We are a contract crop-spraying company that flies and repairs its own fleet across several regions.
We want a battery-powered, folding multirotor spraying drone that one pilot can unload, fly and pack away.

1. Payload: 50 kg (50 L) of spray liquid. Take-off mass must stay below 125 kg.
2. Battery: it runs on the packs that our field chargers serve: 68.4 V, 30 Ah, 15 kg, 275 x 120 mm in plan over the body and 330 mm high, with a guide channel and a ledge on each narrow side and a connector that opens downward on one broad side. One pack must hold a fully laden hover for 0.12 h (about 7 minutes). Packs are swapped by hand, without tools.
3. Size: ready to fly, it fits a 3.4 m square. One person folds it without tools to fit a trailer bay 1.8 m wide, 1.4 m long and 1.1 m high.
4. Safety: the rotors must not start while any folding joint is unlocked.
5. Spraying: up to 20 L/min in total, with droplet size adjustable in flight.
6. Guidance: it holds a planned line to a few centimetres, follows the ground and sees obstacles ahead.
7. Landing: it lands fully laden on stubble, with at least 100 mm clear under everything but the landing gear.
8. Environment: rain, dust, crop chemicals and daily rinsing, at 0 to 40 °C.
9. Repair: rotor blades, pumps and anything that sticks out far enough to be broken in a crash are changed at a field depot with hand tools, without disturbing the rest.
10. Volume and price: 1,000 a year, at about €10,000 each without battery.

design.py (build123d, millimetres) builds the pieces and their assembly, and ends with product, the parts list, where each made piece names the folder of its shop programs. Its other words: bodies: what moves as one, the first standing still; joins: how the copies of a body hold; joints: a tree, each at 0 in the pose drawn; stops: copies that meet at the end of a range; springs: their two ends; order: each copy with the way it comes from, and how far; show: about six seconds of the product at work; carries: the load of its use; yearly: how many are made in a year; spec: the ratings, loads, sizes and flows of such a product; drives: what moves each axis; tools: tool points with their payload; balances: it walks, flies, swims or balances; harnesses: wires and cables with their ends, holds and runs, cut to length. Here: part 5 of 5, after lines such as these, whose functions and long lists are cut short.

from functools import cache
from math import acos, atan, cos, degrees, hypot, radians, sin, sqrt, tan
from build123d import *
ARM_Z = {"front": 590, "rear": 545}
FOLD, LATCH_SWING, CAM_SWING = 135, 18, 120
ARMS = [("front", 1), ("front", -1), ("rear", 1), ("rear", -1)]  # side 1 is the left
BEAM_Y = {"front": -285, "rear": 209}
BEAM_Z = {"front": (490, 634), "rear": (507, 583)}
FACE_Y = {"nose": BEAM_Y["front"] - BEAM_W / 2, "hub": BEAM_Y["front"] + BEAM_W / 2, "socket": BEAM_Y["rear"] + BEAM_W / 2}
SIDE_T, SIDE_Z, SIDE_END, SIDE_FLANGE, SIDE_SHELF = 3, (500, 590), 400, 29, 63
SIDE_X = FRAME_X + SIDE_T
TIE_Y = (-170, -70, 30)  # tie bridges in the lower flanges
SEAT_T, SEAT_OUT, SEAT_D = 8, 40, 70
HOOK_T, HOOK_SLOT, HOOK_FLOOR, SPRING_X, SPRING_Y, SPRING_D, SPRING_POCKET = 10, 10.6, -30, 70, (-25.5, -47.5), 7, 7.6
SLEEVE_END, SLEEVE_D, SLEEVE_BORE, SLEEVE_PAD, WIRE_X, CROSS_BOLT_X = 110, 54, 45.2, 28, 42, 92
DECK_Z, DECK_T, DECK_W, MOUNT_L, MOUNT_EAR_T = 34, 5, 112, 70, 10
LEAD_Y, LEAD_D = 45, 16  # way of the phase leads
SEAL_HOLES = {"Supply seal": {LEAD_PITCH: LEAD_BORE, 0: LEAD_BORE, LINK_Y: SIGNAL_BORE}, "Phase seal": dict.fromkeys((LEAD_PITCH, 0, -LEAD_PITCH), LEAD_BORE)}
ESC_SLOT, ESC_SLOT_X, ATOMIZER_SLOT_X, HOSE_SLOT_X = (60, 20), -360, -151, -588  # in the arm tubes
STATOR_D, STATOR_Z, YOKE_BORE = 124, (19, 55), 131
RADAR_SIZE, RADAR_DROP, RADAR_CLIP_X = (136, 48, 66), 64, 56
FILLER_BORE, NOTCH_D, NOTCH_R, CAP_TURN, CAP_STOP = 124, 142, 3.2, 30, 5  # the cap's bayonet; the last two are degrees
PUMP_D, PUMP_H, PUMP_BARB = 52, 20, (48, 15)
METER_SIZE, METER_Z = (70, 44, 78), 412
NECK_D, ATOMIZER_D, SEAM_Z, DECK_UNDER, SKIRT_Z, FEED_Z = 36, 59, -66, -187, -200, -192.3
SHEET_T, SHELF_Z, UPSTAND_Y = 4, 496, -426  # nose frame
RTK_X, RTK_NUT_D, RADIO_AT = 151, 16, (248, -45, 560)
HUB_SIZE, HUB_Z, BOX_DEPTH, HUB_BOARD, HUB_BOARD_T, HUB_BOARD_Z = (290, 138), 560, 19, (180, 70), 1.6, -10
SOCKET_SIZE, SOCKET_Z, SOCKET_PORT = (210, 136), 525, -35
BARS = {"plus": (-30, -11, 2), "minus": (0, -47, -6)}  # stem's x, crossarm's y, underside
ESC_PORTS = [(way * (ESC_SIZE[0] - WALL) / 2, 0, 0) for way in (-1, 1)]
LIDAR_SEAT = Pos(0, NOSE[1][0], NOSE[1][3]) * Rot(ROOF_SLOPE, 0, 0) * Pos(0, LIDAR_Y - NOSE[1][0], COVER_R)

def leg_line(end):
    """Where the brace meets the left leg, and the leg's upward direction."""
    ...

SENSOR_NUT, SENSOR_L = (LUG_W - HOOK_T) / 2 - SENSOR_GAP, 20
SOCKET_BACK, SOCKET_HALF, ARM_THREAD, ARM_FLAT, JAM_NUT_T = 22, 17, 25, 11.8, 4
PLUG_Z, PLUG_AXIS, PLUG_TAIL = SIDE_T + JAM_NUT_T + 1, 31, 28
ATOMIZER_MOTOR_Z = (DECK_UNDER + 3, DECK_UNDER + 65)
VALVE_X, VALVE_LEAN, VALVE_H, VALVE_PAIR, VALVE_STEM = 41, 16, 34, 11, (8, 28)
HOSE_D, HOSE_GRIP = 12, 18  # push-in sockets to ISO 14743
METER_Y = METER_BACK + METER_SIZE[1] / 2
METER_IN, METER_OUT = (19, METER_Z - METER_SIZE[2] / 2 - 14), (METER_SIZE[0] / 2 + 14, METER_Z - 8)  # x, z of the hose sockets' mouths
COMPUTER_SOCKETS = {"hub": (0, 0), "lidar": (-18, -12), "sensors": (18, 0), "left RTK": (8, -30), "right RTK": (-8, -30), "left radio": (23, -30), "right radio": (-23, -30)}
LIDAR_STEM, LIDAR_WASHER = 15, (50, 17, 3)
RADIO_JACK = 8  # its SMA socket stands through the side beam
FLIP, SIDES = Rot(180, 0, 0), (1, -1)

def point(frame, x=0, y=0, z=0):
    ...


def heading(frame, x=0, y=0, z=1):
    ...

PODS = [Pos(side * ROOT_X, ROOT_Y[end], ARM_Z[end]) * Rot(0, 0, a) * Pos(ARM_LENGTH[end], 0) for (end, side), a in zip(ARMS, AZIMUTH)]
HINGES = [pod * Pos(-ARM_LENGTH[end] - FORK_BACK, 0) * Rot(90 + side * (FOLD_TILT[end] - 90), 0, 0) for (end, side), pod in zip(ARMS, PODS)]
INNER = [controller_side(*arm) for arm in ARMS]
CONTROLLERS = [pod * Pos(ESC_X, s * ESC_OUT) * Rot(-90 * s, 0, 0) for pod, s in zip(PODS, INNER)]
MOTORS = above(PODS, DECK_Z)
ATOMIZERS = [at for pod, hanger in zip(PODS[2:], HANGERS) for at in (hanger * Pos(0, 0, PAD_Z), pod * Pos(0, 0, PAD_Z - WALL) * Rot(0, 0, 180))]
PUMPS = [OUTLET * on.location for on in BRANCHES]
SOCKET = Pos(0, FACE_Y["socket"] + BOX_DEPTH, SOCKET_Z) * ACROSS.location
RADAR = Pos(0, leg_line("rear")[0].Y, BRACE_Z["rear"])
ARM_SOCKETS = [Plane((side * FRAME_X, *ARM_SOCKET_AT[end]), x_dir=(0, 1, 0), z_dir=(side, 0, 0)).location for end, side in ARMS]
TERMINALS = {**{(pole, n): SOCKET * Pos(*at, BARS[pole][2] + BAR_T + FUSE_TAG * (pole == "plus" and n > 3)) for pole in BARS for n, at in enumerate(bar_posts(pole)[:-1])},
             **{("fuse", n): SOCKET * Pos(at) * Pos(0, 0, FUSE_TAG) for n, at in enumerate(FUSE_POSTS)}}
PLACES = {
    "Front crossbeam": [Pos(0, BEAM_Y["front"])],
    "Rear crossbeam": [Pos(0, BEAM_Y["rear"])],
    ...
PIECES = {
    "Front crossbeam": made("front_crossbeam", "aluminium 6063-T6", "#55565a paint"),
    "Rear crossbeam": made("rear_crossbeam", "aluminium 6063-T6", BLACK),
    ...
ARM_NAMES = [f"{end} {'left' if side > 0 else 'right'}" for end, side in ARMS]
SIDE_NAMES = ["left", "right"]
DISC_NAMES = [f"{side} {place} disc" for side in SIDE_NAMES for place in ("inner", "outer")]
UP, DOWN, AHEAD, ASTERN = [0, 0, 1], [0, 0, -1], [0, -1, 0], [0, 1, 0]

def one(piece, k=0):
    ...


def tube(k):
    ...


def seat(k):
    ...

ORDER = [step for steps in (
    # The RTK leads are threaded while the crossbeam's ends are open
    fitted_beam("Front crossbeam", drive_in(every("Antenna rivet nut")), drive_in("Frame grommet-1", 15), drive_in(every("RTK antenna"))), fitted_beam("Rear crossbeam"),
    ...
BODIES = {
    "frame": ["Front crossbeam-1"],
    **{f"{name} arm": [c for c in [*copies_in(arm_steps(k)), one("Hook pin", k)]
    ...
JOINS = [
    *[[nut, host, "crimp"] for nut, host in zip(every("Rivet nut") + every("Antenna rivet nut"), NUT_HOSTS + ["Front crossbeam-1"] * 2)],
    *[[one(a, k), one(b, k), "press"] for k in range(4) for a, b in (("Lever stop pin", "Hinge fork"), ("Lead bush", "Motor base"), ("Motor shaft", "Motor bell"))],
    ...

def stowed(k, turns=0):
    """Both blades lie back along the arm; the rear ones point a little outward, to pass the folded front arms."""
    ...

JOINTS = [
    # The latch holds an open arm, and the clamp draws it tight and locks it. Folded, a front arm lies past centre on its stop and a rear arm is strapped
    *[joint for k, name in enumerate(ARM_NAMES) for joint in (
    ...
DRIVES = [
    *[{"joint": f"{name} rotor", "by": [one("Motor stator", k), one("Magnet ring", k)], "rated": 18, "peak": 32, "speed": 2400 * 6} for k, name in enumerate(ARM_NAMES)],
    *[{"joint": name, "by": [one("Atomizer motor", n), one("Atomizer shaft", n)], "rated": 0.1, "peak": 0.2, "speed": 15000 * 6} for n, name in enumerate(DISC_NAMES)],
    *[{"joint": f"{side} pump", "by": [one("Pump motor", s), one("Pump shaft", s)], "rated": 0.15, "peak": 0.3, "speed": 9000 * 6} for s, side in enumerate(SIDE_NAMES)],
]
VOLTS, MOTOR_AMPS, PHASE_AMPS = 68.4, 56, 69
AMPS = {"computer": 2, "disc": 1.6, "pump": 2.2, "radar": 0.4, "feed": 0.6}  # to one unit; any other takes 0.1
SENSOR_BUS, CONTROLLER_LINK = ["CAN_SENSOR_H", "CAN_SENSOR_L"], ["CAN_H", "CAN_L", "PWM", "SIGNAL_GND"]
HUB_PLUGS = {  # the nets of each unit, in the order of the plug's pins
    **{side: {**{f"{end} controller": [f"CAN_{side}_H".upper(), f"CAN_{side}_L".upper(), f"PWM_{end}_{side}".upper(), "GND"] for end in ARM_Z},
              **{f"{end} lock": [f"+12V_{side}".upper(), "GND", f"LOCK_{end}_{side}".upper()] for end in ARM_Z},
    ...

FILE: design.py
# Where a unit's wires end, if not on a plug of its own. An arm plug has the supply on pins 1 and 2, the controller's link on 3 to 6 and the discs on 7 to 12
FAR_PINS = {**{f"{end} controller": [(f"{end} signals", pin) for pin in range(3, 7)] for end in ARM_Z},
            **{f"{place} disc": [("rear signals", first + k) for k in range(3)] for place, first in (("inner", 7), ("outer", 10))},
            "feed": [("feed plus", 1), ("feed minus", 1)]}
DUCT_X, PAIRS, PAIR_COLOURS = 190, {"kind": "2x2x0.14 screened twisted pair robot cable", "d": 4}, ("yellow", "green", "white", "brown")


def end_on(copy, by, frame, at=(0, 0, 0), out=(0, 0, 1), **more):
    return {"on": copy, "by": by, "at": point(frame, *at), "out": heading(frame, *out), **more}


def hold(at, along, frame=Pos(), **more):
    return {"at": point(frame, *at), "along": heading(frame, *along), **more}


def way(frame, *points):
    return [point(frame, *at) for at in points]


def hub_plug(name):
    return {"board": "Hub board-1", "ref": f"J{2 + list(HUB_PLUGS).index(name)}", "fitted_in_place": True}


def ring_terminal(post, side, up=0):
    return end_on(one("Terminal screw", list(TERMINALS).index(post)), "ring M5", TERMINALS[post], out=(-side, up, 0), row=ASTERN)


def unit_amps(unit):
    return AMPS.get(unit.split()[-1], 0.1)


def thin_wire(unit, n, net, start, finish):
    """The first two wires of a unit are its supply."""
    amps = unit_amps(unit) if n < 2 else 0.05
    colour = ("red", "black")[n] if n < 2 else {"_H": "yellow", "_L": "green"}.get(net[-2:], "white")
    return [net, start, finish, f"AWG{20 if amps > 0.5 else 26} silicone {colour}", amps]


def hub_wiring(*plugs):
    """Wires and cables from these plugs of the hub; outside the nose, CAN runs in screened pairs, with the screen on the GND pin."""
    wires, cables = [], []
    for plug in plugs:
        first = 1
        for unit, nets in HUB_PLUGS[plug].items():
            far = FAR_PINS.get(unit, [(unit, n + 1) for n in range(len(nets))])
            if nets[0].startswith("CAN"):
                cables.append({**PAIRS, "from": f"{plug} plug", "to": far[0][0],
                               "cores": [[net, str(first + n), str(far[n][1]), PAIR_COLOURS[n], unit_amps(unit) if n > 1 else 0.05] for n, net in enumerate(nets)]})
            else:
                wires += [thin_wire(unit, n, net, f"{plug} plug.{first + n}", "{}.{}".format(*far[n])) for n, net in enumerate(nets)]
            first += len(nets)
    return {"wires": wires, "cables": cables}


def motor_supply(plus, minus):
    return [["VBAT", *plus, "10 mm2 silicone red", MOTOR_AMPS], ["GND", *minus, "10 mm2 silicone black", MOTOR_AMPS]]


def sleeved(*via):
    return {"via": list(via), "cover": "braid"}


def grommet(piece, k, z=0, **more):
    return hold((0, 0, z), UP, PLACES[piece][k], by=one(piece, k), **more)


def side_loom(s):
    """From battery socket and hub along the side beam to the sockets of both arms."""
    side, name = SIDES[s], SIDE_NAMES[s]
    at = lambda x, y, z: [side * x, y, z]
    plugs = [name] if side > 0 else [name, "battery"]
    ends = {**{f"{plug} plug": hub_plug(plug) for plug in plugs}, "feed plus": ring_terminal(("fuse", s), 0, -1), "feed minus": ring_terminal(("minus", 4 + s), side)}
    holds = {"socket": grommet("Socket grommet", s), "hub port": grommet("Hub grommet", s), "aft": hold(at(-135, SOCKET_PORT, 0), (1, 0, 0), SOCKET),
             "crossbeam": hold(at(DUCT_X - 1, BEAM_Y["rear"] - 10, BEAM_Z["rear"][0] - 9.3), ASTERN, by="tape", on="Rear crossbeam-1"),
             "seat": hold(at(SIDE_X + SEAT_T + 1.6, BEAM_Y["front"], 499), ASTERN, by="tape", on=seat(s)),
             **{f"tie {n}": hold(at(DUCT_X, y, SIDE_Z[0] + rise), ASTERN, tie=one(f"{name.title()} side beam")) for n, (y, rise) in enumerate(zip(TIE_Y, (9.5, 11.5, 11.5)), 1)}}
    runs = [sleeved("socket", 31.5, "aft", 89, "crossbeam", 175, at(187, 135, 508), "tie 3", 101, "tie 2", 101, "tie 1", 118, at(186, -212, 526), at(165, -233, 555), "hub port"),
            sleeved("front power", 101, "tie 2"), sleeved("front signals", 95, at(190, -222, 563), "hub port"),
            sleeved("rear power", 102, at(195, 150, 516), "crossbeam"), sleeved("rear signals", 61, "tie 3"),
            sleeved("front lock", 100, at(240, -335, 520), "seat", 148, at(218, -247, 492), at(198, -245, 505), at(196, -225, 511), "tie 1"),
            sleeved("rear lock", 130, at(220, 272, 503), at(200, 264, 488), "aft"), *[["hub port", length, f"{plug} plug"] for plug, length in zip(plugs, (47 + s, 54))],
            ["feed plus", (80, 75)[s], "socket"]]
    wiring = hub_wiring(*plugs)
    for n, (end, k) in enumerate((("front", s), ("rear", s + 2))):
        ends |= {**{f"{end} {pole}": ring_terminal((pole, 2 * s + n), side) for pole in BARS},
                 **{f"{end} {leads}": end_on(one("Arm socket", k), "lead", ARM_SOCKETS[k], (aft * SOCKET_HALF, 0, -SOCKET_BACK / 2 - 2), (aft, 0, 0))
                    for leads, aft in (("power", 1), ("signals", -1))},
                 f"{end} lock": end_on(one("Lock sensor", k), "lead", PLACES["Lock sensor"][k], (0, 0, SENSOR_L))}
        runs += [[f"{end} plus", (79, 73)[n], "socket"], [f"{end} minus", (70, 73)[n], "socket"]]
        wiring["wires"] += motor_supply((f"{end} plus.1", f"{end} power.1"), (f"{end} minus.1", f"{end} power.2"))
    if side > 0:
        ends["feed"] = {"board": "Hub board-1", "ref": "J1", "fitted_in_place": True}
        runs += [["hub port", 48, "feed"], ["feed minus", 125, at(58, 254, 535), "socket"]]
        wiring["wires"] += [["VBAT_SPRAY", "feed plus.1", "feed.2", "AWG14 silicone red", 12], ["GND", "feed minus.1", "feed.1", "AWG14 silicone black", 12]]
    else:
        joint, up = leg_line("rear")
        ends |= {"radar": end_on("Terrain radar-1", "lead", RADAR, (-RADAR_SIZE[0] / 2, 0, 12 - RADAR_DROP), (-1, 0, 0)),
                 "battery": end_on("Battery connector-1", "lead", SOCKET, (36, SOCKET_SIZE[1] / 2 - 7, 0), (0, -1, 0))}
        holds |= {"brace": hold((-130, -10, 0), (1, 0, 0), RADAR, tie="Rear brace-1"),
                  **{f"leg {n}": hold(at(*(joint + up * length - (14.6, 0, 2.3))), at(*up), tie="Right skid-1") for n, length in ((1, 70), (2, 210))}}
        runs += [["radar", 90, "brace", 105, "leg 1", 142, "leg 2", 150, at(172, 300, 465), at(164, 268, 482), "aft"],
                 ["feed minus", 130, *way(SOCKET, (50, 27, -4), (70, 10, -5)), "socket"], ["battery", 130, *way(SOCKET, (55, 32, 3), (73, 8, 2)), "socket"]]
    return {"name": f"{name.title()} loom", "after": "Terminal screw-1", "ends": ends, "holds": holds, "runs": runs, **wiring}


def through_seal(k, piece, end, first, leads, lengths):
    """Each lead runs from a fork outside the controller through its own hole in the seal to the board."""
    case, x = CONTROLLERS[k], ESC_PORTS[end > 0][0]
    return ({lead: {"board": one("Controller board", k), "ref": f"J{first + n}", "out": heading(case, end, 0, 0), "fitted_in_place": True} for n, lead in enumerate(leads)},
            {f"{lead} hole": hold((x, y, 0), (1, 0, 0), case, by=one(piece, k)) for lead, y in zip(leads, SEAL_HOLES[piece])},
            [["fork", outside, f"{lead} hole", 18 if lead == "link" else 19.3, lead] for lead, outside in zip(leads, lengths)])


def arm_loom(k):
    """From its plug through a loop under the hinge and inside the arm."""
    (end, side), pod, inner, units = ARMS[k], PODS[k], INNER[k], HUB_PLUGS[SIDE_NAMES[k % 2]]
    at = lambda x, y, z: [side * x, y, z]
    ends, holds, runs = through_seal(k, "Supply seal", -1, 1, ("plus", "minus", "link"), (43, 41, 43))
    ends["plug"] = end_on(one("Arm socket", k), "M23 12", PLACES["Arm plug"][k], (PLUG_TAIL, 0, PLUG_AXIS), (1, 0, 0), drawn=one("Arm plug", k), amps=80, mm2=10,
                          fitted_in_place=True)
    holds |= {"sleeve": grommet("Sleeve grommet", k, -3), "fork": hold((-292, 47 * inner, 0), (1, 0.3 * inner, 0), pod)}
    wires = motor_supply(("plug.1", "plus.1"), ("plug.2", "minus.1"))
    link = [[f"{net}>{own}", str(n + 3), str(n + 1), PAIR_COLOURS[n], 0.05] for n, (net, own) in enumerate(zip(units[f"{end} controller"], CONTROLLER_LINK))]
    in_tube = way(HINGES[k], (WIRE_X + 20, 5, 0), (CROSS_BOLT_X, 12, 0), (220, 0, 0))
    slot = point(pod, ESC_SLOT_X, 21 * inner)
    if end == "front":
        runs.append(sleeved("plug", 235, at(250, -215, 495), at(282, -265, 485), at(301, -304, 515), "sleeve", 450, *in_tube, point(pod, -410), slot, "fork"))
    else:
        holds |= {"tube": hold((-420, 0, 0), (1, 0, 0), pod), "discs": hold((ATOMIZER_SLOT_X + 19, 0, -48), UP, pod)}
        runs += [sleeved("plug", 230, at(248, 160, 470), at(262, 215, 452), at(272, 250, 478), "sleeve", 365, *in_tube, "tube", 145, slot, "fork"),
                 sleeved("tube", 332, *way(pod, (-330, 0, 10), (-190, 8 * inner, 10), (-142, 2 * inner, -2)), "discs")]
        for place, m, length, x in (("inner", 2 * k - 4, 90, -145), ("outer", 2 * k - 3, 130, -112)):
            disc = f"{place} disc"
            ends[disc] = end_on(one("Atomizer motor", m), "JST XA 3", ATOMIZERS[m], (0, 0, ATOMIZER_MOTOR_Z[1]), row=heading(ATOMIZERS[m], 0, 1, 0),
                                fitted_in_place=True, keyed="numbered sleeves")
            holds[f"{place} port"] = grommet("Atomizer grommet", m, after=f"@atomizer {m + 1}")
            runs.append(sleeved("discs", length, point(pod, x, 0, -85), f"{place} port", 70, disc))
            wires += [thin_wire(disc, n, net, f"plug.{FAR_PINS[disc][n][1]}", f"{disc}.{n + 1}") for n, net in enumerate(units[disc])]
    return {"name": f"{ARM_NAMES[k].capitalize()} arm loom", "after": one("Supply seal", k), "ends": ends, "holds": holds, "runs": runs, "wires": wires,
            "cables": [{**PAIRS, "from": "plug", "to": "link", "cores": link}]}


def phase_leads(k):
    pod, inner = PODS[k], INNER[k]
    ends, holds, runs = through_seal(k, "Phase seal", 1, 4, "UVW", (40, 38, 40))
    return {"name": f"{ARM_NAMES[k].capitalize()} motor leads", "after": one("Phase seal", k),
            "ends": {**ends, "motor": end_on(one("Motor stator", k), "lead", MOTORS[k], (0, inner * LEAD_Y, STATOR_Z[0] - 5), DOWN)},
            "holds": {**holds, "fork": hold((-42, 51 * inner, 0), (1, -0.1 * inner, 0), pod)},
            "runs": [*runs, ["fork", 81, *way(pod, (-8, LEAD_Y * inner, 9), (0, LEAD_Y * inner, DECK_Z)), "motor"]],
            "wires": [[f"PHASE_{phase}", f"{phase}.1", f"motor.{pin}", "10 mm2 silicone black", PHASE_AMPS] for pin, phase in enumerate("UVW", 1)]}


def spray_loom():
    later = {"after": "Pump screw-6", "fitted_in_place": True}
    ends = {"spray plug": hub_plug("spray"), "meter": end_on("Flow meter-1", "M8 4", Pos(), (0, METER_Y + 14, METER_Z - METER_SIZE[2] / 2), DOWN, **later),
            "level": end_on("Level sensor-1", "M8 3", PLACES["Level sensor"][0], (0, 0, 8), exit=[1, 0, 0], **later),
            **{f"{name} pump": end_on(one("Pump motor", s), "M12 3", PUMPS[s], (22, 0, 48), (1, 0, 0), keyed="coloured rings", **later)
               for s, name in enumerate(SIDE_NAMES)}}
    return {"name": "Spray loom", "after": "Terminal screw-1", "ends": ends, "holds": {"port": grommet("Small hub grommet", 1), "fork": hold((0, -190, 365), UP)},
            "runs": [["spray plug", 26, "port"], sleeved("port", 150, [0, -215, 464], [0, -194, 435], "fork"), sleeved("fork", 115, [0, -192, 318], [0, -205, 305], "meter"),
                     sleeved("fork", 85, "level"),
                     *[sleeved("fork", 195, [side * 25, -185, 300], [side * 70, -222, 275], f"{name} pump") for side, name in zip(SIDES, SIDE_NAMES)]],
            **hub_wiring("spray")}


def computer_socket(name, plug, **more):
    return end_on("Flight computer-1", plug, PLACES["Flight computer"][0], COMPUTER_SOCKETS[name], keyed="coded inserts and coloured rings", **more)


def nose_cable(name, plug, source, via, cable, laid, holds=(), **more):
    return {"name": f"{name[0].upper()}{name[1:]} cable", "after": laid, "ends": {"unit": source, "computer": computer_socket(name, plug, **more)}, "holds": dict(holds),
            "runs": [["unit", *via, "computer"]], "cables": [{**cable, "from": "unit", "to": "computer"}]}


def aerial_leads(s):
    """The RTK lead runs inside the crossbeam; the radio's along the side beam, over the hub box and under the hood."""
    side, name, coax = SIDES[s], SIDE_NAMES[s], {"kind": "coax RG316", "d": 2.5}
    at = lambda x, y, z: [side * x, y, z]
    tapes = {"beam": hold(at(200, -140, SIDE_Z[1] - SIDE_T - 1.3), ASTERN, by="tape", on=one(f"{name.title()} side beam")),
             "box": hold(at(95, FACE_Y["hub"] + 13, HUB_Z + HUB_SIZE[1] / 2 + 1.1), (1, 0, 0), by="tape", on="Hub box-1"),
             "crossbeam": hold(at(23, BEAM_Y["front"] - 15, BEAM_Z["front"][1] + 1.3), ASTERN, by="tape", on="Front crossbeam-1")}
    return [nose_cable(f"{name} RTK", "SMA", end_on(one("RTK antenna", s), "lead", PLACES["RTK antenna"][s], (0, 0, -16), DOWN),
                       [310, at(120, -282, 588), at(25, -280, 590), at(4, -316, 590), at(8, -375, 585)], coax, "RTK antenna-1", after="@nose"),
            nose_cable(f"{name} radio", "SMA", end_on(one("Radio antenna", s), "SMA", Pos(), at(SIDE_X - RADIO_JACK, *RADIO_AT[1:]), at(-1, 0, 0), exit=AHEAD),
                       [100, "beam", 205, at(180, -205, 578), at(150, -234, 622), "box", 135, at(35, -248, 640), "crossbeam", 160, at(23, -365, 615)], coax, "Terminal screw-1", tapes)]


def hose(name, start, finish, *via, holds=(), colour="black"):
    return {"name": name, "after": "Pump screw-6", "ends": {"in": start, "out": finish}, "holds": dict(holds), "runs": [["in", *via, "out"]],
            "cables": [{"kind": f"{colour} PU hose {HOSE_D}x8", "d": HOSE_D, "from": "in", "to": "out"}]}


def hoses(s):
    """From pump to flow meter, through the rear arm to the inner atomizer, and on to the outer one."""
    side, name, pod, far = SIDES[s], SIDE_NAMES[s].title(), PODS[s + 2], -INNER[s + 2]
    at = lambda x, y, z: [side * x, y, z]
    valve = lambda piece, n, y: end_on(one(piece, s), "fitting", ATOMIZERS[2 * s + n] * Pos(VALVE_X, 0, FEED_Z) * Rot(0, VALVE_LEAN, 0), (0, y, VALVE_H - HOSE_GRIP))
    ties = {**{f"beam {n}": hold(at(DUCT_X, TIE_Y[n], SIDE_Z[0] - 6.3), ASTERN, tie=one(f"{name} side beam")) for n in (1, 2)},
            "arm": hold((HOSE_SLOT_X - 57, 0, -28.8), (1, 0, 0), pod, tie=tube(s + 2))}
    return [hose(f"{name} pump hose", end_on(one("Pump casing", s), "fitting", PUMPS[s], (*PUMP_BARB, PUMP_H / 2), (1, 0, 0)),
                 end_on("Flow meter-1", "fitting", Pos(), at(METER_IN[0], METER_Y, METER_IN[1] + HOSE_GRIP), DOWN), (165, 173)[s], colour="clear"),
            hose(f"{name} arm hose", end_on("Flow meter-1", "fitting", Pos(), at(METER_OUT[0] - HOSE_GRIP, METER_Y, METER_OUT[1]), at(1, 0, 0)),
                 valve("Twin inlet valve", 0, far * VALVE_PAIR),
                 308, at(140, -215, 420), at(188, -140, 478), "beam 1", 100, "beam 2", 420, at(205, 130, 462), at(248, 222, 450), at(318, 285, 492), "arm",
                 718, *way(pod, (HOSE_SLOT_X, 0, -20), (-510, far * 8, -6), (-330, far * 11, 0), (-215, far * 4, 8), (-160, 0, -21), (-148, far * 12, -95)), holds=ties),
            hose(f"{name} link hose", valve("Twin inlet valve", 0, -far * VALVE_PAIR), valve("Inlet valve", 1, 0), 211)]


SENSOR_CABLE = {"kind": "6x0.14 screened cable", "d": 4.2,
                "cores": [[net, str(pin), str(pin), colour, 0.7 if pin < 3 else 0.05] for pin, (net, colour) in
                          enumerate(zip(("+12V", "GND", "TX_P", "TX_N", "RX_P", "RX_N"), ("red", "black", "white", "orange", "blue", "green")), 1)]}
HARNESSES = [
    side_loom(0), side_loom(1), *[loom(k) for k in range(4) for loom in (arm_loom, phase_leads)], spray_loom(), *hoses(0), *hoses(1),
    {"name": "Nose loom", "after": "Terminal screw-1", "ends": {"nose plug": hub_plug("nose"), "computer": computer_socket("hub", "push-pull 12")},
     "holds": {"port": grommet("Small hub grommet", 0),
               "crossbeam": hold((0, BEAM_Y["front"] - 15, BEAM_Z["front"][1] + 3.2), ASTERN, by="tape", on="Front crossbeam-1")},
     "runs": [["nose plug", 26, "port"], {"via": ["port", 90, [0, -256, 652], "crossbeam", 130, [0, -350, 625], "computer"], "cover": "twisted"}], **hub_wiring("nose")},
    nose_cable("sensors", "M8 6", end_on("Front sensors-1", "lead", Pos(), (18, UPSTAND_Y, 605), ASTERN), [90], SENSOR_CABLE, "@nose"),
    nose_cable("lidar", "M8 6", end_on("Lidar-1", "lead", LIDAR_SEAT, (0, 0, -LIDAR_STEM), DOWN), [170, [-22, -350, 620]], SENSOR_CABLE, "@nose"),
    *aerial_leads(0), *aerial_leads(1),
]


def each_arm(joint, value):
    return {f"{name} {joint}": value for name in ARM_NAMES}


def rotors_after(turns):
    return {joint: angle for k in range(4) for joint, angle in stowed(k, turns).items() if joint.endswith("rotor")}


product = {
    "name": "Agricultural spraying drone, folding quadcopter",
    "yearly": 1000,
    "pieces": PIECES,
    "bodies": BODIES,
    "joins": JOINS,
    "joints": JOINTS,
    "stops": [*[stop for k, name in enumerate(ARM_NAMES) for stop in (
        *[{"joint": f"{name} fold", "at": at, "between": [one("Root sleeve", k), one(piece, k)]} for at, piece in ((0, "Stop screw"), (FOLD, "Hinge fork"))],
        *[{"joint": f"{name} clamp", "at": at, "between": [one("Cam lever", k), one("Lever stop pin", k)]} for at in (0, -CAM_SWING)],
        *[{"joint": f"{name} latch", "at": at, "between": [one("Latch hook", k), one("Root sleeve", k)]} for at in (0, LATCH_SWING)])],
        *[{"joint": "cap.turn", "at": at, "between": ["Bayonet ring-1", "Tank-1"]} for at in (0, CAP_TURN)],
        {"joint": "battery", "at": 0, "between": ["Battery-1", "Battery guide-1"]}],
    "springs": [{"copy": one("Latch spring", k), "from": [f"{name} arm", point(HINGES[k], SPRING_X, SPRING_Y[0])],
                 "to": [f"{name} latch", point(HINGES[k], SPRING_X, SPRING_Y[1])]}
                for k, name in enumerate(ARM_NAMES)],
    "drives": DRIVES,
    "tools": [{"on": "Tank-1", "at": [0, 0, 500], "payload_kg": 50}],
    "carries": [{"on": ["Tank-1"], "newtons": 490}],
    "balances": True,
    "harnesses": HARNESSES,
    "order": ORDER,
    "show": [
        {"move": rotors_after(1), "seconds": 1},
        {"move": {**rotors_after(4), **dict.fromkeys(DISC_NAMES + [f"{side} pump" for side in SIDE_NAMES], -1080)}, "seconds": 2, "steady": True},
        {"move": {**each_arm("blade 1", 90), **each_arm("blade 2", -90), **each_arm("clamp", -CAM_SWING)}, "seconds": 0.7},
        {"move": each_arm("latch", LATCH_SWING), "seconds": 0.2},
        {"move": {f"{name} fold": FOLD for name in ARM_NAMES[:2]}, "seconds": 1},
        {"move": {f"{name} fold": FOLD for name in ARM_NAMES[2:]}, "seconds": 1},
    ],
    "spec": {"grams": 51000, "volts": VOLTS, "watts": 13000, "run_hours": 0.12, "use": "outdoor", "rpm": 1750,
             "loads": [{"on": one("Motor base", k), "newtons": 480, "way": UP, "at": point(MOTORS[k])} for k in (0, 2)]},  # full thrust on a front and on a rear arm
}
